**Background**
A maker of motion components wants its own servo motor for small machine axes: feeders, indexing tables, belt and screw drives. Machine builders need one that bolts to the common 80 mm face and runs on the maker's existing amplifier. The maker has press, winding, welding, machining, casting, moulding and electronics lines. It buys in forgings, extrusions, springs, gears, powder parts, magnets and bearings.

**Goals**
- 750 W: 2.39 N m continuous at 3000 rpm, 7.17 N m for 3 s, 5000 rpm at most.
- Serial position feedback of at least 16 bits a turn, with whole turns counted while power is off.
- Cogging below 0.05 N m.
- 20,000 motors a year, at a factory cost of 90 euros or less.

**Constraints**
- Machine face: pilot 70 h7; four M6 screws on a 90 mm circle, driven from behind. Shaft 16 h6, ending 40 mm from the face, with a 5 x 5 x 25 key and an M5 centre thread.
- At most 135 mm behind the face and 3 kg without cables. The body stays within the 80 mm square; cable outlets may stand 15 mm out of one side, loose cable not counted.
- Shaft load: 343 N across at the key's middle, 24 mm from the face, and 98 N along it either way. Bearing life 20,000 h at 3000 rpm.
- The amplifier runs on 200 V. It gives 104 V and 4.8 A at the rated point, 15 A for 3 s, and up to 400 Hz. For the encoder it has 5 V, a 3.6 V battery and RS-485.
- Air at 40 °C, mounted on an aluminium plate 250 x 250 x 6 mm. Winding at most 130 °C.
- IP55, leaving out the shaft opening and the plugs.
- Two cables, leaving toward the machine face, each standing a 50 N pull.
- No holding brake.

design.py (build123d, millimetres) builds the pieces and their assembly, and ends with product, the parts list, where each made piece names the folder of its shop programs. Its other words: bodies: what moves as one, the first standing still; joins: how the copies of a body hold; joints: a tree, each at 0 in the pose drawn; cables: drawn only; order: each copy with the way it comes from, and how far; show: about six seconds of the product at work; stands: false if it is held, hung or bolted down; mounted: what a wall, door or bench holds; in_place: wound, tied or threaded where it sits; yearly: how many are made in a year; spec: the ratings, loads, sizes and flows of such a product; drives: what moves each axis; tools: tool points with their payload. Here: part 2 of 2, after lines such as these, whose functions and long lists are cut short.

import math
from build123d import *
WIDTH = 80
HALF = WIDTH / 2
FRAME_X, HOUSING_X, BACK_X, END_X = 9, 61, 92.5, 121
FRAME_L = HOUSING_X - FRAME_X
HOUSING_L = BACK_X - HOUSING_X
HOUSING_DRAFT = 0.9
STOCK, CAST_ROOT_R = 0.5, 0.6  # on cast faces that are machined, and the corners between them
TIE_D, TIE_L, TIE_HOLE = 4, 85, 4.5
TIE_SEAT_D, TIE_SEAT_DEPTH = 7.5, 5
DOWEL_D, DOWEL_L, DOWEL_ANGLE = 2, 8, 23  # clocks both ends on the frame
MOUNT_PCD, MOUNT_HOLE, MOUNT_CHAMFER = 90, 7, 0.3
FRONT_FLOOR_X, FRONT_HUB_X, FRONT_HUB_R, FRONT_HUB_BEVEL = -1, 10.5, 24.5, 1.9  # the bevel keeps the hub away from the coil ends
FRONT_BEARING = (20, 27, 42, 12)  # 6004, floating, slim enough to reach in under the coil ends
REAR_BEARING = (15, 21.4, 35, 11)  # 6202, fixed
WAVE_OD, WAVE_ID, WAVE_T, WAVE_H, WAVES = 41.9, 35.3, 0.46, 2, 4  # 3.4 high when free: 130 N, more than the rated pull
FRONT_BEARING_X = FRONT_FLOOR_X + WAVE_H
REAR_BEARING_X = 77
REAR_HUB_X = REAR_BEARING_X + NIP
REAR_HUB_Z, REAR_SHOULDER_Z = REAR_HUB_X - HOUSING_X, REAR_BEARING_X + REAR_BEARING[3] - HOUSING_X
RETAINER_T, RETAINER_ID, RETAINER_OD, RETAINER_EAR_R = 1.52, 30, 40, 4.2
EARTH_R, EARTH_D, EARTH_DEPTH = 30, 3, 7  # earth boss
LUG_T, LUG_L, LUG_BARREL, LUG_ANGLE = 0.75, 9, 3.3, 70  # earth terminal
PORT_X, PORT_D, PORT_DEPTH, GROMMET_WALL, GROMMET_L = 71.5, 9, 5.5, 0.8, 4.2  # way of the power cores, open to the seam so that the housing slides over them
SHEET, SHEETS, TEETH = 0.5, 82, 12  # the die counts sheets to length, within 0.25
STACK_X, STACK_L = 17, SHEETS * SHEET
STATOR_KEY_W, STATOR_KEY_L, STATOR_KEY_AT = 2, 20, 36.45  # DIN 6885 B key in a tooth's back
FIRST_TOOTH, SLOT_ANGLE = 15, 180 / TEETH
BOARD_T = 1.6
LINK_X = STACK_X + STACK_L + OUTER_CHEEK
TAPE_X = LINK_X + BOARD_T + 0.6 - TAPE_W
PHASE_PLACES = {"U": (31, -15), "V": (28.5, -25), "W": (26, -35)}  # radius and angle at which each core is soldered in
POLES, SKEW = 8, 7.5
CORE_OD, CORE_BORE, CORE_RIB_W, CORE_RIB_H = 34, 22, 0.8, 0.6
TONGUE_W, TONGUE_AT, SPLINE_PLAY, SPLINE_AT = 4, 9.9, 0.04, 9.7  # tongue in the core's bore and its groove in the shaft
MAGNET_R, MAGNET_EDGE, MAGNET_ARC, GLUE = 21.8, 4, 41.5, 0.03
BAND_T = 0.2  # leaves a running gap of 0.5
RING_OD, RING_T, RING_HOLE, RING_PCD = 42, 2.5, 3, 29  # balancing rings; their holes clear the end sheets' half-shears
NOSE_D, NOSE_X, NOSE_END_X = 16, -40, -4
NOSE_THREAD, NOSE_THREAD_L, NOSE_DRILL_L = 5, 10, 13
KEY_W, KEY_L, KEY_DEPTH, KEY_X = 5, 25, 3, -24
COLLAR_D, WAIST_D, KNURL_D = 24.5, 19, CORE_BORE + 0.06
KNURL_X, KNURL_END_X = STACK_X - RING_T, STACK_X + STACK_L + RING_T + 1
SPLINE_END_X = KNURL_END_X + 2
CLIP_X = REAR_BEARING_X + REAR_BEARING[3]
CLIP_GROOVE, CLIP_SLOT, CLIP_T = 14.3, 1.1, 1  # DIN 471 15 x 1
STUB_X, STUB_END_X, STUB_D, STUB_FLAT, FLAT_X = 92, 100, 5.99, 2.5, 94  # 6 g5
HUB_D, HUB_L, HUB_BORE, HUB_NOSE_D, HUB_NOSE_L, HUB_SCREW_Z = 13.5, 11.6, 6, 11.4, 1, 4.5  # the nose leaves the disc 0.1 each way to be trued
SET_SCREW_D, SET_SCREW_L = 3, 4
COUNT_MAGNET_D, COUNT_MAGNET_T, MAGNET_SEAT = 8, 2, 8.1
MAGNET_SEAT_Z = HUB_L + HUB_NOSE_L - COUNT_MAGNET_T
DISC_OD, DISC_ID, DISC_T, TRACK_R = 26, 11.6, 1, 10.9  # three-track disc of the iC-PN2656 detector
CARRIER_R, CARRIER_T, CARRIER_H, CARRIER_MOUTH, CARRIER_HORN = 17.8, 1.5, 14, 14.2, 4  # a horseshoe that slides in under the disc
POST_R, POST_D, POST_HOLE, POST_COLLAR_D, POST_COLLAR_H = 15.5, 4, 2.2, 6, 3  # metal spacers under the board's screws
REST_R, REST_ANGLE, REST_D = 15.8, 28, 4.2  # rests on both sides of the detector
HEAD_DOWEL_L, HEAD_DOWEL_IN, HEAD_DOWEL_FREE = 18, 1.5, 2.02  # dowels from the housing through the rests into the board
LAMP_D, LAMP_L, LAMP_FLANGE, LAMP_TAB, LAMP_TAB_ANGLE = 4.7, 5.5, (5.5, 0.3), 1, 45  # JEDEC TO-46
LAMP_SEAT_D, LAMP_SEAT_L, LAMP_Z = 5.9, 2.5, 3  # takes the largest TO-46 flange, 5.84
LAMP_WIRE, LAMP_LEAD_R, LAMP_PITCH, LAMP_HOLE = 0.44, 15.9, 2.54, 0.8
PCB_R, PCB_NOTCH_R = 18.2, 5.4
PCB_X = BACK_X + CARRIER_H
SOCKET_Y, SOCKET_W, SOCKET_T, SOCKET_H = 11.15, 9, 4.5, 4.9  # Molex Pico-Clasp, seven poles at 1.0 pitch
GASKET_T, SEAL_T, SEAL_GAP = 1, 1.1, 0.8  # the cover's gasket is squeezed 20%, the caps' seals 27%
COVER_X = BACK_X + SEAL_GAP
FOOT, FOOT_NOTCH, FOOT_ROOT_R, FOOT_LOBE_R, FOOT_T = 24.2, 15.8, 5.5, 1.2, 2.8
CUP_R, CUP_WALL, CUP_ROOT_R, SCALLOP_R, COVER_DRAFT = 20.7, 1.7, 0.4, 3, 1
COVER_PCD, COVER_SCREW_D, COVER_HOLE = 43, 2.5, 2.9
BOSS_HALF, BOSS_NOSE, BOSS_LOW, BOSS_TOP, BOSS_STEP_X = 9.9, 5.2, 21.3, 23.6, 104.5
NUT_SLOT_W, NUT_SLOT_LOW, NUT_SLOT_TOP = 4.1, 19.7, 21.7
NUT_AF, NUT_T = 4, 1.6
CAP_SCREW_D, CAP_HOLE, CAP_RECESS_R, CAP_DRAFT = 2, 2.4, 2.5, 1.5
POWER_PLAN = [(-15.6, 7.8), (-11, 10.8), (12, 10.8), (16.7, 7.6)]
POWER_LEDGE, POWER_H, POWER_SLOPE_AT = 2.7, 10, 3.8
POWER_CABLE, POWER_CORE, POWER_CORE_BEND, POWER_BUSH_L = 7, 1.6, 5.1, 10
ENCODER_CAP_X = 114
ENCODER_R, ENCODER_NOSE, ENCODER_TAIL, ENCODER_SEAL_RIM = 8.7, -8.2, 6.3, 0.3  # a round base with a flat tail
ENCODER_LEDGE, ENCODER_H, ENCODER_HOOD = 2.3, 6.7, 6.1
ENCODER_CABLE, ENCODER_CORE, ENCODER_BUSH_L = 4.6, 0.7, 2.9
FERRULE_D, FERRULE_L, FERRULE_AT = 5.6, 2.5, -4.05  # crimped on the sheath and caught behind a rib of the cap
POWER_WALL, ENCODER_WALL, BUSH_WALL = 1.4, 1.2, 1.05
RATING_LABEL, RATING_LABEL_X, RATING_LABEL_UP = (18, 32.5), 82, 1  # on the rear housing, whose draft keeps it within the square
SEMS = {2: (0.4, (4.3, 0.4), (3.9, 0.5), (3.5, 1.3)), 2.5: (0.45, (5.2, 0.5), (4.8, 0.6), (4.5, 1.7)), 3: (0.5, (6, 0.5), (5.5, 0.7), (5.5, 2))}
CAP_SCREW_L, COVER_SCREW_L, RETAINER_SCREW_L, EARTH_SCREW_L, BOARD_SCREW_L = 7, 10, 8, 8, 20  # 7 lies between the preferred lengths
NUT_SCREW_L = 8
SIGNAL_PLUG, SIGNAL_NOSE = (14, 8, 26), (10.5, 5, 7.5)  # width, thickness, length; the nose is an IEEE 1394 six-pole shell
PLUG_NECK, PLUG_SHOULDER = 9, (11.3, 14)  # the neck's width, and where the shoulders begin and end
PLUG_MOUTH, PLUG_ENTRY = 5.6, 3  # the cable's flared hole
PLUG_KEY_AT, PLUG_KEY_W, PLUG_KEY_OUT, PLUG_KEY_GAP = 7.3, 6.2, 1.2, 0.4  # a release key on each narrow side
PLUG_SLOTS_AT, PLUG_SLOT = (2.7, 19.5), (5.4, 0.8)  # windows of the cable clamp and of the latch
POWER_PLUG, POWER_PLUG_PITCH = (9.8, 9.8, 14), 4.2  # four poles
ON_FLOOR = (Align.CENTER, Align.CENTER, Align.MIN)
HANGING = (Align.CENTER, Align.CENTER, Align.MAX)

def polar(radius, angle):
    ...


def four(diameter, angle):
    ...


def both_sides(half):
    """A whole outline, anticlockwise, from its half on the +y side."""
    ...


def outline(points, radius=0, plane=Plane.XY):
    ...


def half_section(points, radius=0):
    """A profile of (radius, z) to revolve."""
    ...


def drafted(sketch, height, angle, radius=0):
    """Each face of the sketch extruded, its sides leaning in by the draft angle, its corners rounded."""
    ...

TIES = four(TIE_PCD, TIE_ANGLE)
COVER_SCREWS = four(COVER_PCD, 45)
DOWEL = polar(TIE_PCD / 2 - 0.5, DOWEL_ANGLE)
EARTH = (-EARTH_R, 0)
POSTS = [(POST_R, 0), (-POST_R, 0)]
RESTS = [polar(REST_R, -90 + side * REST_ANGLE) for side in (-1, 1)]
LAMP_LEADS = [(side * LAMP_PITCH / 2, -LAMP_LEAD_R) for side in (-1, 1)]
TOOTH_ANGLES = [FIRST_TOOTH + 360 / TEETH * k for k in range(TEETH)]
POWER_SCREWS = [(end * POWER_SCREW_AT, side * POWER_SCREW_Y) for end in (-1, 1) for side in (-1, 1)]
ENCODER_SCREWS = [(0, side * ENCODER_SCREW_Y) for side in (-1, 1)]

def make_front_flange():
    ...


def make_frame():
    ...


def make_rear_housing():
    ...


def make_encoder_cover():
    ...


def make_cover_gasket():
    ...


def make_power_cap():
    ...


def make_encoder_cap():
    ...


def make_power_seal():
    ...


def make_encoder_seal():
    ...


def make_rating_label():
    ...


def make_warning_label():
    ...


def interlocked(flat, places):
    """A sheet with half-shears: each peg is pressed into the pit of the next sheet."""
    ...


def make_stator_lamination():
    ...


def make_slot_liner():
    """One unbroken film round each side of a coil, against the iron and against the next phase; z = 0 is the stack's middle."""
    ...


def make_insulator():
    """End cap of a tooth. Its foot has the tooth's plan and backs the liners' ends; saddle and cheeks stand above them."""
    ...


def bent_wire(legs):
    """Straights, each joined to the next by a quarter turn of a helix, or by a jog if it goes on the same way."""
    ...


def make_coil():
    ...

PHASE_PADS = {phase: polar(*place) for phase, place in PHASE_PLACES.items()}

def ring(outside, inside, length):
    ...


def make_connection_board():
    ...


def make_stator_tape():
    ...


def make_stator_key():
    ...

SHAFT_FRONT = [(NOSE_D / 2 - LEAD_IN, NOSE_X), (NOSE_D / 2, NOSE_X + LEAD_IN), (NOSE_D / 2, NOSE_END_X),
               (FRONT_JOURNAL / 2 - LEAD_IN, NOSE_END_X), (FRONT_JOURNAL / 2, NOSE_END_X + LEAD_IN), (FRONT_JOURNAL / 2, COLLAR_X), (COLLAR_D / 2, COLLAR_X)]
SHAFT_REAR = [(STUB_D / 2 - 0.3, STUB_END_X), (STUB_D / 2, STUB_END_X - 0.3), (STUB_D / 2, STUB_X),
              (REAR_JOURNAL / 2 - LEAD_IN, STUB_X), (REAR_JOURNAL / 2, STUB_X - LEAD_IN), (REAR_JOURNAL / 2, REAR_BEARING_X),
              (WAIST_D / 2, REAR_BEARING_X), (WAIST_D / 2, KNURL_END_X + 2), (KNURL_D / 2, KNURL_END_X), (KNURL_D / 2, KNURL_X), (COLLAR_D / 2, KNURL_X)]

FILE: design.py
def make_shaft():
    with BuildPart() as shaft:
        revolve(half_section([(0, NOSE_X), *SHAFT_FRONT, *SHAFT_REAR[::-1], (0, STUB_END_X)]))
        with Locations((0, 0, CLIP_X)):
            add(ring(WAIST_D, CLIP_GROOVE, CLIP_SLOT), mode=Mode.SUBTRACT)
        with BuildSketch(Plane.ZX.offset(NOSE_D / 2 - KEY_DEPTH)):
            with Locations((KEY_X, 0)):
                SlotOverall(KEY_L, KEY_W)
        extrude(amount=KEY_W, mode=Mode.SUBTRACT)
        with BuildSketch(Plane.ZX.offset(SPLINE_AT)):  # for the core's tongue, open to the rear
            SlotCenterPoint(((STACK_X + SPLINE_END_X) / 2, 0), (SPLINE_END_X, 0), TONGUE_W + SPLINE_PLAY)
        extrude(amount=TONGUE_W, mode=Mode.SUBTRACT)
        with Locations((0, STUB_FLAT, FLAT_X)):  # for the hub's set screw
            Box(STUB_D, STUB_D, STUB_END_X - FLAT_X, align=(Align.CENTER, Align.MIN, Align.MIN), mode=Mode.SUBTRACT)
        with Locations((0, 0, NOSE_X)):
            Cylinder(NOSE_THREAD / 2, NOSE_THREAD_L, align=ON_FLOOR, mode=Mode.SUBTRACT)
            Cylinder(2.1, NOSE_DRILL_L, align=ON_FLOOR, mode=Mode.SUBTRACT)
    return shaft.part


ROTOR_DIMPLES = four(RING_PCD, 45)


def rotor_blank():
    """The ribs stand half the skew off the tongue, so that a pack turned over lies the whole skew off the other."""
    with BuildSketch() as bore:
        Circle(CORE_BORE / 2)
        with Locations((TONGUE_AT, 0)):
            Rectangle(TONGUE_W, TONGUE_W, align=(Align.MIN, Align.CENTER), mode=Mode.SUBTRACT)
        with Locations(*[(math.sqrt(CORE_BORE ** 2 - TONGUE_W ** 2) / 2, side * (TONGUE_W + SHEET + 0.3) / 2) for side in (-1, 1)]):  # reliefs for the groove's edges
            SlotOverall(1.2, SHEET + 0.3)
        fillet(bore.vertices().filter_by_position(Axis.X, TONGUE_AT - 0.01, TONGUE_AT + 0.01), 0.25)
    with BuildSketch() as flat:
        Circle(CORE_OD / 2)
        with PolarLocations(CORE_OD / 2, POLES, SKEW / 2):  # ribs that space the magnets
            Rectangle(2 * CORE_RIB_H, CORE_RIB_W)
        fillet(flat.vertices().filter_by(lambda v: Vector(v).length > CORE_OD / 2 + 0.1), 0.25)
        add(bore.sketch, mode=Mode.SUBTRACT)
    return flat.sketch


def make_rotor_lamination():
    return interlocked(rotor_blank(), ROTOR_DIMPLES)


def make_magnet():
    seat, half = CORE_OD / 2 + GLUE, MAGNET_ARC / 2
    with BuildPart() as magnet:
        with BuildSketch():
            with BuildLine():
                ThreePointArc(polar(seat + MAGNET_EDGE, -half), (MAGNET_R, 0), polar(seat + MAGNET_EDGE, half))
                ThreePointArc(polar(seat, half), (seat, 0), polar(seat, -half))
                for side in (-half, half):
                    Line(polar(seat, side), polar(seat + MAGNET_EDGE, side))
            make_face()
        extrude(amount=STACK_L / 2, dir=(0, 0, 1))
    return magnet.part


def make_magnet_band():
    return ring(2 * (MAGNET_R + BAND_T), 2 * MAGNET_R, STACK_L)


def make_balancing_ring():
    with BuildPart() as plate:
        add(ring(RING_OD, CORE_BORE, RING_T))
        with PolarLocations(RING_PCD / 2, POLES):  # take the balancing putty
            Hole(RING_HOLE / 2)
    return plate.part


def make_bearing_retainer():
    with BuildPart() as plate:
        with BuildSketch(mode=Mode.PRIVATE) as flat:
            Circle(RETAINER_OD / 2)
            with Locations(*COVER_SCREWS):
                Circle(RETAINER_EAR_R)
        add(drafted(flat.sketch, RETAINER_T, 0, 3))
        Hole(RETAINER_ID / 2)
        with Locations(*COVER_SCREWS):
            Hole(COVER_HOLE / 2)
    return plate.part


# ---------------------------------------------------------------- encoder

HUB_OUTSIDE = [(HUB_NOSE_D / 2 - 0.3, HUB_L + HUB_NOSE_L), (HUB_NOSE_D / 2, HUB_L + HUB_NOSE_L - 0.3), (HUB_NOSE_D / 2, HUB_L), (HUB_D / 2, HUB_L), (HUB_D / 2, 0)]


def make_encoder_hub():
    with BuildPart() as hub:
        revolve(half_section([*HUB_OUTSIDE[::-1], (MAGNET_SEAT / 2, HUB_L + HUB_NOSE_L), (MAGNET_SEAT / 2, MAGNET_SEAT_Z), (HUB_BORE / 2, MAGNET_SEAT_Z), (HUB_BORE / 2, 0.4), (HUB_BORE / 2 + 0.4, 0)]))
        with Locations(Location((0, 0, HUB_SCREW_Z), (-90, 0, 0))):
            Cylinder(SET_SCREW_D / 2, HUB_D, align=ON_FLOOR, mode=Mode.SUBTRACT)
    return hub.part


def make_code_disc():
    return ring(DISC_OD, DISC_ID, DISC_T)


def make_encoder_carrier():
    """Carrier, lamp and board make one reading head, which is bonded, soldered and tested before it goes on the motor."""
    lead_in, lead_back = (LAMP_PITCH - LAMP_WIRE) / 2, LAMP_LEAD_R + LAMP_WIRE / 2
    with BuildSketch(Plane.XY.offset(CARRIER_T)) as guide:  # the lamp's leads rise in its two corners
        with Locations((0, -lead_back)):
            Rectangle(LAMP_PITCH + 1.6, 1.3, align=(Align.CENTER, Align.MAX))
            Rectangle(2 * lead_in, 0.8, align=(Align.CENTER, Align.MIN))
    with BuildPart() as dowel_hole:  # drafted from both ends
        mouth, waist = DOWEL_D / 2 + 0.1, DOWEL_D / 2 + GLUE
        revolve(half_section([(0, 0), (mouth, 0), (waist, CARRIER_H / 2), (mouth, CARRIER_H), (0, CARRIER_H)]))
    with BuildPart() as carrier:
        with BuildSketch() as base:
            Circle(CARRIER_R)
            with Locations((0, CARRIER_HORN)):
                Rectangle(WIDTH, HALF, align=(Align.CENTER, Align.MIN), mode=Mode.SUBTRACT)
            SlotCenterPoint((0, CARRIER_R), (0, 0), CARRIER_MOUTH, mode=Mode.SUBTRACT)
            with Locations(*COVER_SCREWS):
                Circle(PCB_NOTCH_R, mode=Mode.SUBTRACT)
            fillet(base.vertices().group_by(Axis.Y)[-1], 1)
        extrude(amount=CARRIER_T)
        with Locations(*POSTS):
            Cylinder(POST_COLLAR_D / 2, POST_COLLAR_H, align=ON_FLOOR)
            Hole(POST_D / 2 + GLUE)
        with Locations(*RESTS):
            Cone(REST_D / 2 + 0.2, REST_D / 2, CARRIER_H, align=ON_FLOOR)
            add(dowel_hole.part, mode=Mode.SUBTRACT)
        # the lamp's socket, with a notch for its tab and a slot for its leads
        with Locations((0, -TRACK_R)):
            Cone(LAMP_SEAT_D / 2 + 1.1, LAMP_SEAT_D / 2 + 1, LAMP_Z + LAMP_SEAT_L, align=ON_FLOOR)
        Cone(CARRIER_MOUTH / 2 - 0.05, CARRIER_MOUTH / 2, LAMP_Z + LAMP_SEAT_L, align=ON_FLOOR, mode=Mode.SUBTRACT)
        with Locations(Location((0, -TRACK_R, LAMP_Z), (0, 0, LAMP_TAB_ANGLE))):
            Cylinder(LAMP_SEAT_D / 2, LAMP_L, align=ON_FLOOR, mode=Mode.SUBTRACT)
            Box(LAMP_SEAT_D, LAMP_TAB + 0.4, LAMP_L, align=(Align.MIN, Align.CENTER, Align.MIN), mode=Mode.SUBTRACT)
        extrude(outline([(-1.65, CARRIER_T), (1.65, CARRIER_T), (1.75, 7), (-1.75, 7)], 0, Plane.XZ.offset(TRACK_R - 0.6)), amount=5, mode=Mode.SUBTRACT)
        add(drafted(guide.sketch, CARRIER_H - CARRIER_T - 1, 0.5))
    return carrier.part


def make_board_spacer():
    with BuildPart() as spacer:
        add(pin(POST_D, CARRIER_H, 0.2))
        Hole(POST_HOLE / 2)
    return spacer.part


def make_lamp():
    with BuildPart() as lamp:
        Cylinder(LAMP_D / 2, LAMP_L, align=ON_FLOOR)
        fillet(lamp.edges().sort_by(Axis.Z)[-1], 1.2)
        Cylinder(LAMP_FLANGE[0] / 2, LAMP_FLANGE[1], align=ON_FLOOR)
        Box(LAMP_FLANGE[0] / 2 + LAMP_TAB, LAMP_TAB, LAMP_FLANGE[1], rotation=(0, 0, LAMP_TAB_ANGLE), align=(Align.MIN, Align.CENTER, Align.MIN))
        for x, y in LAMP_LEADS:
            with BuildSketch(Plane((x, 0, 0))):
                Circle(LAMP_WIRE / 2)
            sweep(path=bent_wire([((x, 0, 0), (x, 0, -0.5)), ((x, -0.6, -1.1), (x, y + TRACK_R + 0.6, -1.1)),
                                  ((x, y + TRACK_R, -0.5), (x, y + TRACK_R, CARRIER_H + BOARD_T + 1 - LAMP_Z))]))
    return lamp.part


def make_encoder_board():
    with BuildPart() as board:
        with BuildSketch():
            Circle(PCB_R)
            with Locations(*COVER_SCREWS):
                Circle(PCB_NOTCH_R, mode=Mode.SUBTRACT)
        extrude(amount=BOARD_T)
        with Locations(*POSTS):
            Hole(POST_HOLE / 2)
        with Locations(*RESTS):
            Hole(HEAD_DOWEL_FREE / 2)
        with Locations(*LAMP_LEADS):
            Hole(LAMP_HOLE / 2)
    return board.part


def make_board_socket():
    with BuildPart() as socket:
        Box(SOCKET_W, SOCKET_T, SOCKET_H, align=ON_FLOOR)
        with Locations((0, 0.15, 1)):  # off centre: the plug goes in one way only
            Box(SOCKET_W - 1.2, SOCKET_T - 1, SOCKET_H, align=ON_FLOOR, mode=Mode.SUBTRACT)
    return socket.part


def make_board_plug():
    with BuildPart() as plug:
        Box(SOCKET_W - 1.18, SOCKET_T - 0.98, SOCKET_H - 1, align=ON_FLOOR)
        chamfer(plug.edges().group_by(Axis.Z)[0], 0.3)
        with Locations((0, 0, SOCKET_H - 1)):
            Box(SOCKET_W, SOCKET_T - 0.1, 1.5, align=ON_FLOOR)
    return plug.part


# ---------------------------------------------------------------- standard parts

def raceway(bearing, play):
    bore, _, outside, width = bearing
    return Pos(0, 0, width / 2) * Torus((bore + outside) / 4, (outside - bore) / 8 + play, mode=Mode.PRIVATE)


def make_inner_ring(bearing):
    bore, shoulder, _, width = bearing
    with BuildPart() as part:
        add(ring(shoulder, bore, width))
        chamfer(part.edges().filter_by(GeomType.CIRCLE).group_by(SortBy.RADIUS)[0], 0.6)
        add(raceway(bearing, 0.03), mode=Mode.SUBTRACT)
    return part.part


def make_outer_ring(bearing):
    _, shoulder, outside, width = bearing
    with BuildPart() as part:  # in one with the balls and both seals
        add(ring(outside, shoulder + 0.6, width))
        chamfer(part.edges().filter_by(GeomType.CIRCLE).group_by(SortBy.RADIUS)[-1], 0.6)
        add(raceway(bearing, 0))
        with Locations((0, 0, 0), (0, 0, width - 0.4)):
            add(ring(0.83 * outside, shoulder, 0.4), mode=Mode.SUBTRACT)
    return part.part


def make_wave_washer():
    wave = (WAVE_H - WAVE_T) / 2
    rims = [Edge.make_spline([(*polar(d / 2, a), wave + wave * math.cos(math.radians(WAVES * a))) for a in range(0, 360, 10)], periodic=True) for d in (WAVE_ID, WAVE_OD)]
    with BuildPart() as washer:
        extrude(Face.make_surface_from_curves(*rims), amount=WAVE_T, dir=(0, 0, 1))
    return washer.part


def make_circlip():
    inner, lug, back, gap, wide = CLIP_GROOVE / 2, 3.6, 2.2, 3.3, 3.4
    across = (gap + wide) / 2
    with BuildPart() as clip:
        with BuildSketch():
            with Locations((0, 0.2 * back)):
                Circle(inner + 0.8 * back)
            with Locations((-across, -0.6 * inner), (across, -0.6 * inner)):
                Rectangle(wide, inner + lug, align=(Align.CENTER, Align.MAX))
            Circle(inner + lug, mode=Mode.INTERSECT)
            Circle(inner, mode=Mode.SUBTRACT)
            Rectangle(gap, inner + 2 * lug, align=(Align.CENTER, Align.MAX), mode=Mode.SUBTRACT)
            with Locations((-across, -8.4), (across, -8.4)):
                Circle(0.85, mode=Mode.SUBTRACT)
        extrude(amount=CLIP_T)
    return clip.part


def make_key():
    with BuildPart() as key:
        with BuildSketch():
            SlotOverall(KEY_L, KEY_W + 0.02)  # tight in a P9 keyway
        extrude(amount=KEY_W)
        chamfer(key.edges().group_by(Axis.Z)[0] + key.edges().group_by(Axis.Z)[-1], 0.3)
    return key.part


def pin(diameter, length, edge):
    with BuildPart() as part:
        Cylinder(diameter / 2, length, align=ON_FLOOR)
        chamfer(part.edges().filter_by(GeomType.CIRCLE), edge)
    return part.part


def make_dowel():
    return pin(DOWEL_D, DOWEL_L, 0.3)


def make_encoder_dowel():
    return pin(DOWEL_D, HEAD_DOWEL_L, 0.3)


def make_cable_ferrule():
    return ring(FERRULE_D, ENCODER_CABLE, FERRULE_L)


def make_count_magnet():
    return pin(COUNT_MAGNET_D, COUNT_MAGNET_T, 0.2)


def make_body_screw():
    with BuildPart() as screw:
        Cylinder(3.5, TIE_D, align=ON_FLOOR)
        Cylinder(TIE_D / 2, TIE_L, align=HANGING)
        chamfer(screw.edges().group_by(Axis.Z)[0] + screw.edges().group_by(Axis.Z)[-1], 0.4)
        with BuildSketch(Plane.XY.offset(TIE_D)):
            RegularPolygon(1.5, 6, major_radius=False)
        extrude(amount=-2.2, mode=Mode.SUBTRACT)
    return screw.part


def make_set_screw():
    with BuildPart() as screw:
        Cylinder(SET_SCREW_D / 2, SET_SCREW_L, align=HANGING)
        chamfer(screw.edges().group_by(Axis.Z)[0], 0.36)
        with BuildSketch():
            RegularPolygon(0.75, 6, major_radius=False)
        extrude(amount=-1.5, mode=Mode.SUBTRACT)
    return screw.part


def sems_reach(d, length):
    """How far the shank stands out below the washers."""
    return length - SEMS[d][1][1] - SEMS[d][2][1]


def make_sems_screw(d, length):
    pitch, plain, spring, head = SEMS[d]
    under = plain[1] + spring[1]
    with BuildPart() as recess:
        with BuildSketch(Plane.XY.offset(under + 0.2)):
            Rectangle(head[0], 0.24 * d)
            Rectangle(0.24 * d, head[0])
        extrude(amount=head[1])
        with Locations((0, 0, under + 0.2)):
            Cone(0.25 * d, 0.6 * d, head[1], align=ON_FLOOR, mode=Mode.INTERSECT)
    with BuildPart() as screw:
        with Locations((0, 0, under)):
            Cylinder(head[0] / 2, head[1], align=ON_FLOOR)
        fillet(screw.edges().group_by(Axis.Z)[-1], 0.6 * head[1])
        with Locations((0, 0, plain[1])):
            add(pin(*spring, 0.15))
        Cylinder(plain[0] / 2, plain[1], align=ON_FLOOR)
        Cylinder(d / 2, sems_reach(d, length), align=HANGING)
        chamfer(screw.edges().group_by(Axis.Z)[0], 0.6 * pitch)
        add(recess.part, mode=Mode.SUBTRACT)
    return screw.part


def make_nut():
    with BuildPart() as nut:
        with BuildSketch():
            RegularPolygon(NUT_AF / 2, 6, major_radius=False)
        extrude(amount=NUT_T)
        Hole(CAP_SCREW_D / 2)
    return nut.part


def make_earth_terminal():
    with BuildPart() as terminal:
        with BuildSketch():
            Circle(2.85)
            Rectangle(4.8, 2.2, align=(Align.MIN, Align.CENTER))
            Circle(1.6, mode=Mode.SUBTRACT)
        extrude(amount=LUG_T)
        with Locations(Plane.YZ.offset(LUG_L - 4.8) * Pos(0, LUG_BARREL / 2)):
            add(ring(LUG_BARREL, LUG_BARREL - 2 * LUG_T, 4.8))
    return terminal.part


def make_encoder_plug():
    (wide, thick, long), (waist, shoulder), neck = SIGNAL_PLUG, PLUG_SHOULDER, PLUG_NECK / 2
    key = [(PLUG_KEY_AT, neck - 0.4), (PLUG_KEY_AT, neck + PLUG_KEY_OUT - 0.4), (PLUG_KEY_AT + 0.6, neck + PLUG_KEY_OUT), (waist - 0.5, neck + PLUG_KEY_OUT - 0.4), (shoulder, wide / 2), (shoulder, neck - 0.4)]
    with BuildPart() as plug:
        # a slim neck round the cable, sloping shoulders, and the body round the contacts
        extrude(outline(both_sides([(0, neck), (waist, neck), (shoulder, wide / 2), (long, wide / 2)]), 0, Plane.ZX), amount=thick / 2, both=True)
        fillet(plug.edges().group_by(Axis.Y)[0] + plug.edges().group_by(Axis.Y)[-1], 0.3)
        for side in (-1, 1):
            with Locations((side * neck, 0, waist)):
                Box(2.4, PLUG_KEY_W + 2 * PLUG_KEY_GAP, waist - PLUG_KEY_AT + 1.2, align=HANGING, mode=Mode.SUBTRACT)
            extrude(outline([(z, side * x) for z, x in key], 0, Plane.ZX), amount=PLUG_KEY_W / 2, both=True)
            with Locations((side * neck, 0, PLUG_SLOTS_AT[0]), (side * wide / 2, 0, PLUG_SLOTS_AT[1])):
                Box(2, *PLUG_SLOT, mode=Mode.SUBTRACT)
        Cone(PLUG_MOUTH / 2, ENCODER_CABLE / 2, 1.5, align=ON_FLOOR, mode=Mode.SUBTRACT)
        Cylinder(ENCODER_CABLE / 2, PLUG_ENTRY, align=ON_FLOOR, mode=Mode.SUBTRACT)
    return plug.part


def make_plug_shell():
    wide, thick, long = SIGNAL_NOSE
    with BuildPart() as shell:
        with BuildSketch() as mouth:
            Rectangle(wide, thick)
            chamfer(mouth.vertices().group_by(Axis.X)[-1], 1.4)
        extrude(amount=long)
        with BuildSketch(Plane.XY.offset(long)):
            add(mouth.sketch)
            offset(amount=-0.4)
            Rectangle(6, 1.5, mode=Mode.SUBTRACT)  # the contact tongue
        extrude(amount=1 - long, mode=Mode.SUBTRACT)
    return shell.part


def make_power_plug():
    wide, thick, long = POWER_PLUG
    with BuildPart() as plug:
        Box(wide, thick, long, align=ON_FLOOR)
        with BuildSketch(Plane.XY.offset(long)) as poles:
            with GridLocations(POWER_PLUG_PITCH, POWER_PLUG_PITCH, 2, 2):
                Rectangle(3.6, 3.6)
            chamfer(poles.vertices().group_by(Axis.X)[0], 0.9)  # keying
        extrude(amount=9.5)
        with GridLocations(POWER_PLUG_PITCH, POWER_PLUG_PITCH, 2, 2):
            with Locations((0, 0, long)):
                Cylinder(1, 10, align=ON_FLOOR, mode=Mode.SUBTRACT)
        Cylinder(POWER_CABLE / 2, 3, align=ON_FLOOR, mode=Mode.SUBTRACT)
        top = wide / 2
        latch = [(10, top), (12, top), (12, top + 1.4), (19, top + 1.4), (19, top + 0.6), (21, top + 1.6), (21, top + 2.4), (4, top + 2.4), (4, top + 1.4), (10, top + 1.4)]
        extrude(outline(latch, 0, Plane.ZX), amount=1.7, both=True)
    return plug.part


# ---------------------------------------------------------------- places

def on_axis(x, across=(0, 0), turn=0, flip=False):
    """Place of a piece whose z runs along the motor's axis; flipped, its z points to the shaft end."""
    return Location(Plane.YZ.shift_origin((0, 0, HALF))) * Location((*across, x), (0, 0, turn)) * Rot(180 if flip else 0, 0, 0)


def at(x, y, up):
    return [x, y, HALF + up]


MIDDLE_X = STACK_X + STACK_L / 2
MAGNET_PLACES = [(STACK_X + STACK_L / 2 * row, SKEW * (row - 0.5) + 360 / POLES * (k + 0.5)) for row in (0, 1) for k in range(POLES)]
SIGNAL_UP = BOSS_TOP + BUSH_WALL + ENCODER_CABLE / 2
SIGNAL_PLUG_AT, SIGNAL_PLUG_WAY = Vector(at(-54.4, -20.5, -5.9)), Vector(-0.1, 0.27, -0.96).normalized()
SIGNAL_PLUG_PLACE = Location(Plane(SIGNAL_PLUG_AT, x_dir=SIGNAL_PLUG_WAY.cross(Vector(0.62, 0.8, 0)), z_dir=SIGNAL_PLUG_WAY))
POWER_PLUG_AT, POWER_PLUG_WAY = Vector(-108, -105, POWER_PLUG[0] / 2), Vector(0, -1, 0)

if __name__ == "__main__":
    stator_lamination, rotor_lamination, insulator, coil = make_stator_lamination(), make_rotor_lamination(), make_insulator(), make_coil()
    magnet, balancing_ring, dowel, body_screw, nut = make_magnet(), make_balancing_ring(), make_dowel(), make_body_screw(), make_nut()
    slot_liner, board_spacer, encoder_dowel = make_slot_liner(), make_board_spacer(), make_encoder_dowel()
    cover_screw, retainer_screw = make_sems_screw(COVER_SCREW_D, COVER_SCREW_L), make_sems_screw(COVER_SCREW_D, RETAINER_SCREW_L)
    cap_screw, nut_screw, board_screw = (make_sems_screw(CAP_SCREW_D, length) for length in (CAP_SCREW_L, NUT_SCREW_L, BOARD_SCREW_L))
    assembly = Compound(children=[
        on_axis(0) * make_front_flange(),  # Front flange-1
        on_axis(FRAME_X) * make_frame(),  # Frame-1
        on_axis(HOUSING_X) * make_rear_housing(),  # Rear housing-1
        *[on_axis(x - DOWEL_L / 2, DOWEL) * dowel for x in (FRAME_X, HOUSING_X)],  # Dowel
        *[on_axis(BACK_X - TIE_SEAT_DEPTH, p) * body_screw for p in TIES],  # Body screw
        *[on_axis(STACK_X + SHEET * i, turn=a) * stator_lamination for a in TOOTH_ANGLES for i in range(SHEETS)],  # Stator lamination
        *[on_axis(STACK_X + STACK_L * rear, turn=a, flip=not rear) * insulator for a in TOOTH_ANGLES for rear in (0, 1)],  # Insulator
        *[on_axis(MIDDLE_X, turn=a, flip=flip) * slot_liner for a in TOOTH_ANGLES for flip in (False, True)],  # Slot liner
        *[on_axis(MIDDLE_X, turn=a) * coil for a in TOOTH_ANGLES],  # Coil
        on_axis(MIDDLE_X, polar(STATOR_KEY_AT, FIRST_TOOTH), FIRST_TOOTH) * make_stator_key(),  # Stator key-1
        on_axis(LINK_X) * make_connection_board(),  # Connection board-1
        on_axis(TAPE_X) * make_stator_tape(),  # Stator tape-1
        on_axis(0) * make_shaft(),  # Shaft-1
        Location(at(KEY_X, 0, NOSE_D / 2 - KEY_DEPTH)) * make_key(),  # Key-1
        *[on_axis(STACK_X + SHEET * (i + (2 * i < SHEETS)), turn=90, flip=2 * i < SHEETS) * rotor_lamination for i in range(SHEETS)],  # Rotor lamination
        *[on_axis(x, turn=angle) * magnet for x, angle in MAGNET_PLACES],  # Magnet
        on_axis(STACK_X) * make_magnet_band(),  # Magnet band-1
        *[on_axis(x) * balancing_ring for x in (KNURL_X, STACK_X + STACK_L)],  # Balancing ring
        on_axis(FRONT_FLOOR_X) * make_wave_washer(),  # Wave washer-1
        on_axis(FRONT_BEARING_X) * make_inner_ring(FRONT_BEARING),  # Front bearing inner ring-1
        on_axis(FRONT_BEARING_X) * make_outer_ring(FRONT_BEARING),  # Front bearing outer ring-1
        on_axis(REAR_BEARING_X) * make_inner_ring(REAR_BEARING),  # Rear bearing inner ring-1
        on_axis(REAR_BEARING_X) * make_outer_ring(REAR_BEARING),  # Rear bearing outer ring-1
        on_axis(CLIP_X) * make_circlip(),  # Circlip-1
        on_axis(REAR_BEARING_X - RETAINER_T) * make_bearing_retainer(),  # Bearing retainer-1
        *[on_axis(REAR_BEARING_X - RETAINER_T, p, flip=True) * retainer_screw for p in COVER_SCREWS],  # Retainer screw

        on_axis(REAR_HUB_X, EARTH, LUG_ANGLE, flip=True) * make_earth_terminal(),  # Earth terminal-1
        on_axis(REAR_HUB_X - LUG_T, EARTH, flip=True) * make_sems_screw(EARTH_D, EARTH_SCREW_L),  # Earth screw-1
        on_axis(BACK_X) * make_encoder_carrier(),  # Encoder carrier-1
        *[on_axis(BACK_X, p) * board_spacer for p in POSTS],  # Board spacer
        *[on_axis(BACK_X - HEAD_DOWEL_IN, p) * encoder_dowel for p in RESTS],  # Encoder dowel
        on_axis(BACK_X + LAMP_Z, (0, -TRACK_R)) * make_lamp(),  # Encoder LED-1
        on_axis(STUB_X) * make_encoder_hub(),  # Encoder hub-1
        Location(at(STUB_X + HUB_SCREW_Z, 0, STUB_FLAT + SET_SCREW_L)) * make_set_screw(),  # Set screw-1
        on_axis(STUB_X + HUB_L) * make_code_disc(),  # Code disc-1
        on_axis(STUB_X + MAGNET_SEAT_Z) * make_count_magnet(),  # Count magnet-1
        on_axis(PCB_X) * make_encoder_board(),  # Encoder board-1
        *[on_axis(PCB_X + BOARD_T, p) * board_screw for p in POSTS],  # Board screw
        on_axis(PCB_X + BOARD_T, (0, SOCKET_Y)) * make_board_socket(),  # Board socket-1
        on_axis(PCB_X + BOARD_T + 1, (0, SOCKET_Y + 0.15)) * make_board_plug(),  # Board plug-1
        on_axis(BACK_X) * make_cover_gasket(),  # Cover gasket-1
        on_axis(COVER_X) * make_encoder_cover(),  # Encoder cover-1
        *[on_axis(COVER_X + FOOT_T, p) * cover_screw for p in COVER_SCREWS],  # Cover screw
        *[Location(at(ENCODER_CAP_X, y, NUT_SLOT_TOP - NUT_T)) * nut for _, y in ENCODER_SCREWS],  # Nut
        Location(at(ENCODER_CAP_X, 0, BOSS_TOP)) * make_encoder_seal(),  # Encoder seal-1
        on_axis(ENCODER_CAP_X + FERRULE_AT, (0, SIGNAL_UP)) * make_cable_ferrule(),  # Cable ferrule-1
        Location(at(ENCODER_CAP_X, 0, BOSS_TOP + SEAL_GAP)) * make_encoder_cap(),  # Encoder cap-1
        *[Location(at(ENCODER_CAP_X, y, BOSS_TOP + SEAL_GAP + ENCODER_LEDGE)) * nut_screw for _, y in ENCODER_SCREWS],  # Encoder cap screw
        Location(at(HOUSING_X, 0, HALF)) * make_power_seal(),  # Power seal-1
        Location(at(HOUSING_X, 0, HALF + SEAL_GAP)) * make_power_cap(),  # Power cap-1
        *[Location(at(HOUSING_X + x, y, HALF + SEAL_GAP + POWER_LEDGE)) * cap_screw for x, y in POWER_SCREWS],  # Power cap screw
        SIGNAL_PLUG_PLACE * make_encoder_plug(),  # Encoder plug-1
        SIGNAL_PLUG_PLACE * Pos(0, 0, SIGNAL_PLUG[2]) * make_plug_shell(),  # Encoder plug shell-1
        Location(Plane(POWER_PLUG_AT, x_dir=(0, 0, 1), z_dir=POWER_PLUG_WAY)) * make_power_plug(),  # Power plug-1
        Location(at(RATING_LABEL_X, (RATING_LABEL_X - HOUSING_X + STOCK) * math.tan(math.radians(HOUSING_DRAFT)) - HALF, RATING_LABEL_UP), (90, 0, 0)) * Rot(0, HOUSING_DRAFT, 0) * make_rating_label(),  # Rating label-1
        on_axis(END_X) * make_warning_label(),  # Warning label-1
    ])


# ---------------------------------------------------------------- product

def copies(name, count, first=1):
    return [f"{name}-{first + k}" for k in range(count)]


def put(names, way, travel):
    return {"put": [names] if isinstance(names, str) else names, "from": way, "travel": travel}


def thread(male, d, pitch, start, end):
    return {"male": male, "d": d, "pitch": pitch, "from": list(start), "to": list(end)}


def made(folder, material, finish, **more):
    return {"folder": folder, "material": material, "finish": finish, **more}


def bought(name, material, finish, grams, **more):
    return {"bought": name, "material": material, "finish": finish, "grams": grams, **more}


def sems(d, length, grams):
    return bought(f"pan head screw M{d}x{length}, cross recess, with captive spring and plain washers, JIS B 1188", "steel", "zinc steel", grams,
                  threads=[thread(True, d, SEMS[d][0], (0, 0, 0), (0, 0, -sems_reach(d, length)))])


def cable(d, finish, *points):
    return {"d": d, "finish": finish, "through": [["stator", list(p), list(Vector(way).normalized())] for p, way in points]}


def flowing(points, first, last):
    """Points of a free cable, each heading from the one before it to the one after."""
    points = [Vector(p) for p in points]
    ways = [(b - a).normalized() + (c - b).normalized() for a, b, c in zip(points, points[1:], points[2:])]
    return zip(points, [first, *ways, last])


FRONT, REAR, ABOVE, DOWN = [-1, 0, 0], [1, 0, 0], [0, 0, 1], [0, 0, -1]
STACKS = [copies("Stator lamination", SHEETS, 1 + SHEETS * k) for k in range(TEETH)]
CORE = copies("Rotor lamination", SHEETS)
CORE_PACKS = [CORE[:SHEETS // 2], CORE[SHEETS // 2:]]
MAGNETS = copies("Magnet", 2 * POLES)
RESIN = "PBT-GF30 V0"
BLACK_PAINT, BLACK_RESIN = "#1c1c1e paint", "#1e1e20 plastic"
POWER_UP = HALF + BUSH_WALL + POWER_CABLE / 2
POWER_MOUTH_X = HOUSING_X + POWER_PLAN[0][0]
POWER_SHEATH_X = POWER_MOUTH_X + POWER_BUSH_L + 2
SIGNAL_BUSH_X = ENCODER_CAP_X + ENCODER_NOSE + ENCODER_BUSH_L
SIGNAL_SHEATH_X = ENCODER_CAP_X + FERRULE_AT + FERRULE_L + 0.3
PLUG_BACK_X = PCB_X + BOARD_T + SOCKET_H + 1.5
LUG_WAY = Vector(0, *polar(1, LUG_ANGLE))
LUG_MOUTH = Vector(at(REAR_HUB_X - LUG_BARREL / 2, *EARTH)) + LUG_WAY * (LUG_L - 2)


def power_core(lane, finish, *rest):
    y = lane * POWER_CORE
    return cable(POWER_CORE, finish, (at(POWER_SHEATH_X, y, POWER_UP), REAR), (at(PORT_X - POWER_CORE_BEND, y, POWER_UP), REAR), (at(PORT_X, y, POWER_UP - POWER_CORE_BEND), DOWN), *rest)


def phase_core(phase, lane, finish):
    """Down the port, round behind the connection board, clear of the rotor, and square into its plated hole."""
    (radius, angle), x = PHASE_PLACES[phase], LINK_X + BOARD_T
    arc = [(at(x + POWER_CORE_BEND, *polar(radius, a)), (0, *polar(1, a - 90))) for a in (65, 40, 15, angle + math.degrees(POWER_CORE_BEND / radius))]
    return power_core(lane, finish, *arc, (at(x, *PHASE_PADS[phase]), FRONT))


def signal_core(pole, finish):
    """From the sheath to the board's plug, with a loop of slack behind the board that lets the cover come off."""
    y, lift, bend, low = pole * 0.5, 0.4 * (-1) ** pole, 2.7, -9
    way, back = SIGNAL_SHEATH_X + 3.5 + lift, END_X - CUP_WALL - 1.3
    return cable(ENCODER_CORE, finish, (at(SIGNAL_SHEATH_X, y, SIGNAL_UP + lift), REAR), (at(way, y, SIGNAL_UP - 3.5), DOWN),
                 (at(way, y, CUP_R - CUP_WALL), DOWN), (at(back, pole, SOCKET_Y), DOWN), (at(back, pole, low), DOWN), (at(back - bend, pole, low - bend), FRONT),
                 (at(back - 2 * bend, pole, low), ABOVE), (at(PLUG_BACK_X + bend, pole, SOCKET_Y - bend), ABOVE), (at(PLUG_BACK_X, pole, SOCKET_Y + 0.15), FRONT))


product = {
    "name": "750 W AC servo motor with serial encoder, 80 mm flange",
    "yearly": 20000,  # estimate
    "pieces": {
        "Front flange": made("front_flange", "aluminium A380", BLACK_PAINT, threads=[thread(False, TIE_D, 0.7, (*p, FRAME_X), (*p, 0)) for p in TIES]),
        "Frame": made("frame", "aluminium 6063-T6", BLACK_PAINT,
                      threads=[thread(False, CAP_SCREW_D, 0.4, (y, HALF, FRAME_L + x), (y, HALF - 3.3, FRAME_L + x)) for x, y in POWER_SCREWS if x < 0]),
        "Rear housing": made("rear_housing", "aluminium A380", BLACK_PAINT, threads=[
            *[thread(False, COVER_SCREW_D, 0.45, (*p, HOUSING_L), (*p, REAR_HUB_Z)) for p in COVER_SCREWS],
            *[thread(False, CAP_SCREW_D, 0.4, (*p, HOUSING_L), (*p, CLIP_X - HOUSING_X)) for p in POSTS],
            *[thread(False, CAP_SCREW_D, 0.4, (y, HALF, x), (y, HALF - 5, x)) for x, y in POWER_SCREWS if x > 0],
            thread(False, EARTH_D, 0.5, (*EARTH, REAR_HUB_Z), (*EARTH, REAR_HUB_Z + EARTH_DEPTH))]),
        "Stator lamination": made("stator_lamination", "electrical steel M400-50A", "steel"),
        "Insulator": made("insulator", RESIN, "#e8e2d0 plastic"),
        "Coil": made("coil", "copper", "copper", flexible=True),  # long soft wire while it is wound on the tooth; the resin sets it
        "Connection board": made("connection_board", "FR4", "green plastic"),
        "Shaft": made("shaft", "steel C45", "bright steel"),
        "Rotor lamination": made("rotor_lamination", "electrical steel M400-50A", "steel"),
        "Balancing ring": made("balancing_ring", "sintered bronze", "bronze"),
        "Bearing retainer": made("bearing_retainer", "steel C45", "zinc steel"),
        "Encoder hub": made("encoder_hub", "brass C360", "brass", threads=[thread(False, SET_SCREW_D, 0.5, (0, HUB_D / 2, HUB_SCREW_Z), (0, HUB_BORE / 2, HUB_SCREW_Z))]),
        "Encoder carrier": made("encoder_carrier", RESIN, "#e8e2d0 plastic"),
        "Encoder board": made("encoder_board", "FR4", "green plastic"),
        "Encoder cover": made("encoder_cover", RESIN, BLACK_RESIN),
        "Encoder cap": made("encoder_cap", RESIN, BLACK_RESIN),
        "Power cap": made("power_cap", RESIN, BLACK_RESIN),
        "Cover gasket": made("cover_gasket", "rubber NBR", "black rubber"),
        "Encoder seal": made("encoder_seal", "rubber NBR", "black rubber"),
        "Power seal": made("power_seal", "rubber NBR", "black rubber"),
        "Rating label": made("rating_label", "PET", "#c4c6c4 plastic"),
        "Warning label": made("warning_label", "PET", "#d8d6cc plastic"),
        "Magnet": bought("arc magnet, neodymium N48SH, nickel-plated, 14.9 x 4.8 x 20.5", "neodymium", "nickel", 9.7),
        "Magnet band": bought("glass-fibre banding tape 0.2, epoxy prepreg", "glass fibre", "#c9b878 plastic", 2),
        "Front bearing inner ring": {"bought": "BEARING 6004"},
        "Front bearing outer ring": {"bought": "BEARING 6004"},
        "Rear bearing inner ring": {"bought": "BEARING 6202"},
        "Rear bearing outer ring": {"bought": "BEARING 6202"},
        "Wave washer": bought("wave spring washer for bearing 6004, 41.9 x 35.3 x 0.46, 130 N", "spring steel", "bright steel", 1.45, flexible=True),
        "Circlip": bought("shaft circlip DIN 471 15 x 1, groove 14.3 x 1.1", "spring steel", "blackened spring steel", 0.72),
        "Key": bought("parallel key DIN6885 A 5 x 5 x 25, steel C45", "steel C45", "bright steel", 4.7),
        "Stator key": bought("parallel key DIN6885 B 2 x 2 x 20, steel C45", "steel C45", "bright steel", 0.6),
        "Slot liner": bought("polyester slot-insulation film 0.19, class B, IEC 60674, from a roll 45.6 wide", "PET", "#f0eee6 plastic", 0.36),
        "Stator tape": bought("polyester insulating tape 10 wide, class B, three turns", "PET", "#e0c040 plastic", 0.6),
        "Dowel": {"bought": f"ISO2338 {DOWEL_D}x{DOWEL_L}"},
        "Encoder dowel": {"bought": f"ISO2338 {DOWEL_D}x{HEAD_DOWEL_L}"},
        "Board spacer": bought("round spacer for M2, 4 x 2.2 x 14, brass", "brass", "brass", 1),
        "Cable ferrule": bought("crimp sleeve 5.6 x 4.6 x 2.5, brass", "brass", "brass", 0.17),
        "Body screw": {"bought": f"ISO4762 M{TIE_D}x{TIE_L}", "finish": "nickel"},
        "Set screw": {"bought": f"ISO4026 M{SET_SCREW_D}x{SET_SCREW_L}"},
        "Nut": {"bought": f"ISO4032 M{CAP_SCREW_D}"},
        "Cover screw": sems(COVER_SCREW_D, COVER_SCREW_L, 0.6),
        "Retainer screw": sems(COVER_SCREW_D, RETAINER_SCREW_L, 0.55),
        "Earth screw": sems(EARTH_D, EARTH_SCREW_L, 0.9),
        "Board screw": sems(CAP_SCREW_D, BOARD_SCREW_L, 0.55),
        "Power cap screw": sems(CAP_SCREW_D, CAP_SCREW_L, 0.3),
        "Encoder cap screw": sems(CAP_SCREW_D, NUT_SCREW_L, 0.3),
        "Earth terminal": bought("bare crimp ring terminal M3, 0.5-1.5 mm2", "copper, tinned", "tin", 0.4),
        "Code disc": bought("chrome-on-glass code disc 26 x 11.6 x 1, nonius tracks of 256, 255 and 240 lines", "glass", "clear", 1.06),
        "Count magnet": bought(f"disc magnet {COUNT_MAGNET_D} x {COUNT_MAGNET_T}, neodymium N35SH, magnetised across its diameter, nickel-plated", "neodymium", "nickel", 0.75),
        "Encoder LED": bought("infrared LED 850 nm 20 mA with collimating lens, TO-46, leads formed", "steel", "nickel", 0.3),
        "Board socket": bought("board connector Molex Pico-Clasp 501331-0707, 7 poles, 1 A, 105 C", "PA6", "#e8e2d0 plastic", 0.1),
        "Board plug": bought("crimp plug Molex Pico-Clasp 501330-0700, 7 poles, 1 A, 105 C", "PBT", "white plastic", 0.1),
        "Encoder plug": bought("encoder cable plug, 6 poles, IEEE 1394 type, shielded, 1 A", "PBT", "#7d817f plastic", 9),
        "Encoder plug shell": bought("encoder cable plug, 6 poles, IEEE 1394 type, shielded, 1 A", "brass", "nickel", 1.2),
        "Power plug": bought("motor cable plug, 4 poles at 4.2 pitch, keyed, 600 V 9 A", "PA6", "white plastic", 3),
    },
    "bodies": {
        "stator": ["Front flange-1", "Frame-1", "Rear housing-1"],
        "rotor": ["Shaft-1", "Key-1", *CORE, *MAGNETS, "Magnet band-1", *copies("Balancing ring", 2), "Front bearing inner ring-1", "Rear bearing inner ring-1",
                  "Circlip-1", "Encoder hub-1", "Set screw-1", "Code disc-1", "Count magnet-1"],
    },
    "joins": [
        *[[a, b, "press"] for pack in STACKS + CORE_PACKS for a, b in zip(pack, pack[1:])],  # half-shears
        *[[stack[i], "Frame-1", "glue"] for stack in STACKS for i in (0, -1)],  # every sheet of the closed ring is shrunk in, with heat-conducting resin
        *[[f"Coil-{k + 1}", "Connection board-1", "solder"] for k in range(TEETH)],
        *[[f"Coil-{k // 2 + 1}", f"Insulator-{k + 1}", "glue"] for k in range(2 * TEETH)],  # impregnating resin
        *[[f"Insulator-{k + 1}", STACKS[k // 2][-(k % 2)], "glue"] for k in range(2 * TEETH)],  # impregnating resin
        *[[f"Slot liner-{k + 1}", STACKS[k // 2][SHEETS // 2], "glue"] for k in range(2 * TEETH)],  # impregnating resin
        ["Stator key-1", STACKS[0][SHEETS // 2], "press"],
        ["Stator tape-1", "Connection board-1", "glue"],
        *[[name, "Shaft-1", "press"] for name in [*CORE, *copies("Balancing ring", 2), "Front bearing inner ring-1", "Rear bearing inner ring-1", "Key-1"]],
        *[[name, CORE[SHEETS // 4 + SHEETS // 2 * (k // POLES)], "glue"] for k, name in enumerate(MAGNETS)],
        ["Balancing ring-1", CORE[0], "glue"],
        ["Balancing ring-2", CORE[-1], "glue"],
        *[["Magnet band-1", name, "glue"] for name in MAGNETS],
        *[[name, "Frame-1", "press"] for name in copies("Dowel", 2)],
        ["Circlip-1", "Shaft-1", "snap"],
        # Thread locker holds the set screw and the body screws, and seals the two cap screws in the frame;
        # sealant closes both spigots, and each cable's sheath is bonded into its bush. None stands as a join
        ["Code disc-1", "Encoder hub-1", "glue"],
        ["Count magnet-1", "Encoder hub-1", "glue"],
        *[[name, "Encoder carrier-1", "glue"] for name in copies("Board spacer", 2) + copies("Encoder dowel", 2)],  # in a jig that holds them square
        ["Encoder board-1", "Encoder carrier-1", "glue"],
        ["Encoder LED-1", "Encoder carrier-1", "glue"],
        ["Encoder LED-1", "Encoder board-1", "solder"],
        ["Board socket-1", "Encoder board-1", "solder"],
        ["Board plug-1", "Board socket-1", "press"],
        ["Rating label-1", "Rear housing-1", "glue"],
        ["Warning label-1", "Encoder cover-1", "glue"],
    ],
    "joints": [{"name": "shaft", "type": "hinge", "on": "stator", "moves": "rotor", "at": at(FRONT_BEARING_X, 0, 0), "axis": [1, 0, 0]}],
    "drives": [{"joint": "shaft", "by": ["Stator lamination-1", "Magnet-1"], "rated": 2.39, "peak": 7.17, "speed": 30000, "brake": False}],
    "tools": [{"on": "Shaft-1", "at": at(KEY_X, 0, 0), "payload_kg": 35}],
    # Supply, all from the amplifier in its cabinet, which also holds the fuses, the stop circuit and the contactor:
    #   U, V, W   104 V, 200 Hz, 4.8 A rated, 15 A for 3 s at most; power plug, cable 4 x 0.75 mm2 with ETFE cores for 150 C (red, white, black),
    #             soldered into the connection board, 3 x 4 coils in star
    #   earth     green core of the same cable, ring terminal and a screw of its own in the rear housing
    #   P5, M5    5 V, 0.13 A; encoder plug, shielded cable of three pairs for 105 C, board plug, encoder board (detector, converter, LED, 3.3 V regulators, processor)
    #   BAT+, -   3.6 V, 30 uA from the amplifier's battery, second pair, to the turn counter
    #   SIG+, -   RS-485 position data, third pair; the seventh core is the shield's drain
    "cables": [
        cable(POWER_CABLE, "#26282c rubber", (at(POWER_SHEATH_X, 0, POWER_UP), FRONT),
              *flowing([at(POWER_MOUTH_X, 0, POWER_UP), at(20, 4, 47.6), at(-8, 7.5, 47.6), at(-33, 7, 38.5), at(-52.5, -2.5, 25), at(-72, -17.5, 9.5), at(-90, -35, -7),
                        at(-103, -57, -24), at(-108, -82, -33.5), POWER_PLUG_AT], FRONT, POWER_PLUG_WAY)),
        phase_core("U", 1.5, "red plastic"),
        phase_core("V", 0.5, "white plastic"),
        phase_core("W", -0.5, "black plastic"),
        power_core(-1.5, "green plastic", (at(PORT_X + 1, -10, 30), (0.1, -0.9, -0.45)), (at(PORT_X + 1.5, -21, 20), (0, -0.65, -0.75)), (LUG_MOUTH + LUG_WAY * 2.5, -LUG_WAY), (LUG_MOUTH, -LUG_WAY)),
        cable(ENCODER_CABLE, "#202226 rubber", (at(SIGNAL_SHEATH_X, 0, SIGNAL_UP), FRONT), (at(SIGNAL_BUSH_X, 0, SIGNAL_UP), FRONT),
              *flowing([at(101, -1.5, 29.5), at(96.8, -2.3, 35), at(93.8, -2.4, 43), at(86, -0.5, 49.7), at(74, 2, 56.5), at(60, 4, 62), at(46, 5, 64.3), at(32, 4, 64), at(12.5, 1.3, 58),
                        at(-11.5, -3.4, 48.3), at(-34.5, -9.3, 35.5), at(-48, -16.8, 22.5), at(-53.3, -21.3, 9.5), SIGNAL_PLUG_AT + SIGNAL_PLUG_WAY * PLUG_ENTRY], (-0.75, -0.2, 0.6), SIGNAL_PLUG_WAY)),
        *[signal_core(pole - 3, f"{colour} plastic") for pole, colour in enumerate(["red", "black", "orange", "yellow", "blue", "white", "grey"])],
    ],
    "order": [
        # the dies stack and interlock the sheets, so that twelve tooth packs and two core packs reach assembly
        *[{"group": f"pack {k + 1}", "steps": [put(sheet, REAR, 3) for sheet in pack]} for k, pack in enumerate(STACKS + CORE_PACKS)],
        # the winder cuts and creases the film as it lays it in; it draws both leads into the cheek's slots, and trims and strips them
        *[{"group": f"segment {k + 1}", "steps": [
            {"put": [f"@pack {k + 1}"]}, put(f"Insulator-{2 * k + 1}", FRONT, 10), put(f"Insulator-{2 * k + 2}", REAR, 10),
            *[put(f"Slot liner-{2 * k + 1 + side}", [0, *polar(1, angle + (-1) ** side * 100)], 12) for side in (0, 1)],
            {"put": [f"Coil-{k + 1}"], "in_place": "wound"}]} for k, angle in enumerate(TOOTH_ANGLES)],
        # the taped stator is dipped in resin and baked; the frame goes on at 160 C, along the key, up to its shoulder
        {"group": "wound stator", "steps": [
            *[put(f"@segment {k + 1}", REAR, 65) for k in range(TEETH)], put("Connection board-1", REAR, 10), {"put": ["Stator tape-1"], "in_place": "wound"},
            put("Stator key-1", [0, *polar(1, FIRST_TOOTH)], 5), put("Frame-1", FRONT, 60), put("Dowel-1", FRONT, 10), put("Dowel-2", REAR, 20)]},
        {"group": "rear end", "steps": [
            {"put": ["Rear housing-1"]}, put(["Rear bearing inner ring-1", "Rear bearing outer ring-1"], FRONT, 35), put("Bearing retainer-1", FRONT, 25),
            put(copies("Retainer screw", 4), FRONT, 30), put("Earth terminal-1", FRONT, 25), put("Earth screw-1", FRONT, 30)]},
        # with the shaft standing on the anvil, a sleeve presses each bearing on by its inner ring; it reaches the rear one through the housing's back
        {"group": "rotor", "steps": [
            {"put": ["Shaft-1"]}, *[put(name, REAR, 90) for name in ["Balancing ring-1", f"@pack {TEETH + 1}", f"@pack {TEETH + 2}"]],
            *[put(name, [0, *polar(1, angle)], 10) for name, (_, angle) in zip(MAGNETS, MAGNET_PLACES)],
            put("Balancing ring-2", REAR, 45), {"put": ["Magnet band-1"], "in_place": "wound"}, put(["Front bearing inner ring-1", "Front bearing outer ring-1"], FRONT, 60),
            put("@rear end", REAR, 45), put("Circlip-1", REAR, 15)]},
        {"group": "reading head", "steps": [
            {"put": ["Encoder carrier-1"]}, put(copies("Board spacer", 2), REAR, 15), put(copies("Encoder dowel", 2), REAR, 20), put("Encoder LED-1", REAR, 15),
            put("Encoder board-1", REAR, 10), put("Board socket-1", REAR, 5)]},
        {"put": ["Front flange-1"]}, put("Wave washer-1", REAR, 20), put("@wound stator", REAR, 20),
        # a fixture guides the rotor into the bore and halts 30 short; the finished power lead hangs on the rear end by its earth core,
        # its three phase cores are soldered into the connection board and tied down with silicone, and all four slide into the open port as the end closes
        put("@rotor", REAR, 115), put(copies("Body screw", 4), REAR, 100),
        # with the hub locked, the disc's track is trued to 0.003 on the turning shaft under a microscope, and its glue is cured by UV light
        put("Encoder hub-1", REAR, 20), put("Set screw-1", ABOVE, 40), put("Count magnet-1", REAR, 5), put("Code disc-1", REAR, 5),
        # the head slides in over the disc's rim and its dowels enter the housing; a turn against a reference encoder stores the remaining error and the poles' offset
        {"put": ["@reading head"], "path": [[HEAD_DOWEL_IN + 0.2, 0, 0], [0, 0, -35]]}, put(copies("Board screw", 2), REAR, 25),
        # the finished encoder lead carries seal and ferrule; its board plug passes the cover's way and the gasket before it is plugged in
        {"group": "cover", "steps": [{"put": ["Encoder cover-1"]}, put(copies("Nut", 2), REAR, 12)]},
        put("Cover gasket-1", REAR, 25), put("Board plug-1", REAR, 8), put("@cover", REAR, 25), put(copies("Cover screw", 4), REAR, 40),
        put("Encoder seal-1", ABOVE, 20), put("Cable ferrule-1", ABOVE, 20), put("Encoder cap-1", ABOVE, 20), put(copies("Encoder cap screw", 2), ABOVE, 25),
        put("Power seal-1", ABOVE, 10), put("Power cap-1", ABOVE, 15), put(copies("Power cap screw", 4), ABOVE, 20),
        put(["Encoder plug-1", "Encoder plug shell-1"], FRONT, 20), put("Power plug-1", ABOVE, 20),  # they come on their leads
        put("Key-1", ABOVE, 10), put("Rating label-1", [0, -1, 0], 5), put("Warning label-1", REAR, 5),
    ],
    "show": [{"move": {"shaft": 90}, "seconds": 0.7}, {"move": {"shaft": 270}, "seconds": 0.9}, {"move": {"shaft": 1350}, "seconds": 2.4, "steady": True}, {"move": {"shaft": 0}, "seconds": 2}],
    "stands": False, "mounted": ["Front flange-1"],  # bolted to its machine, by the pilot and four M6 screws
    "spec": {
        "grams": 2500,
        "volts": 200, "watts": 750, "ip": 55,  # 200 V feeds the amplifier, and the motor gets 104 V; the grade leaves out the shaft's opening and the plugs
        "mates": [["Front flange-1", f"PCD {MOUNT_PCD}"]],
        "loads": [{"on": "Shaft-1", "newtons": 343, "way": DOWN, "at": at(KEY_X, 0, 0)}, {"on": "Shaft-1", "newtons": 98, "way": REAR, "at": at(NOSE_X, 0, 0)},
                  {"joint": "shaft", "newton_metres": 7.17}],
    },
}
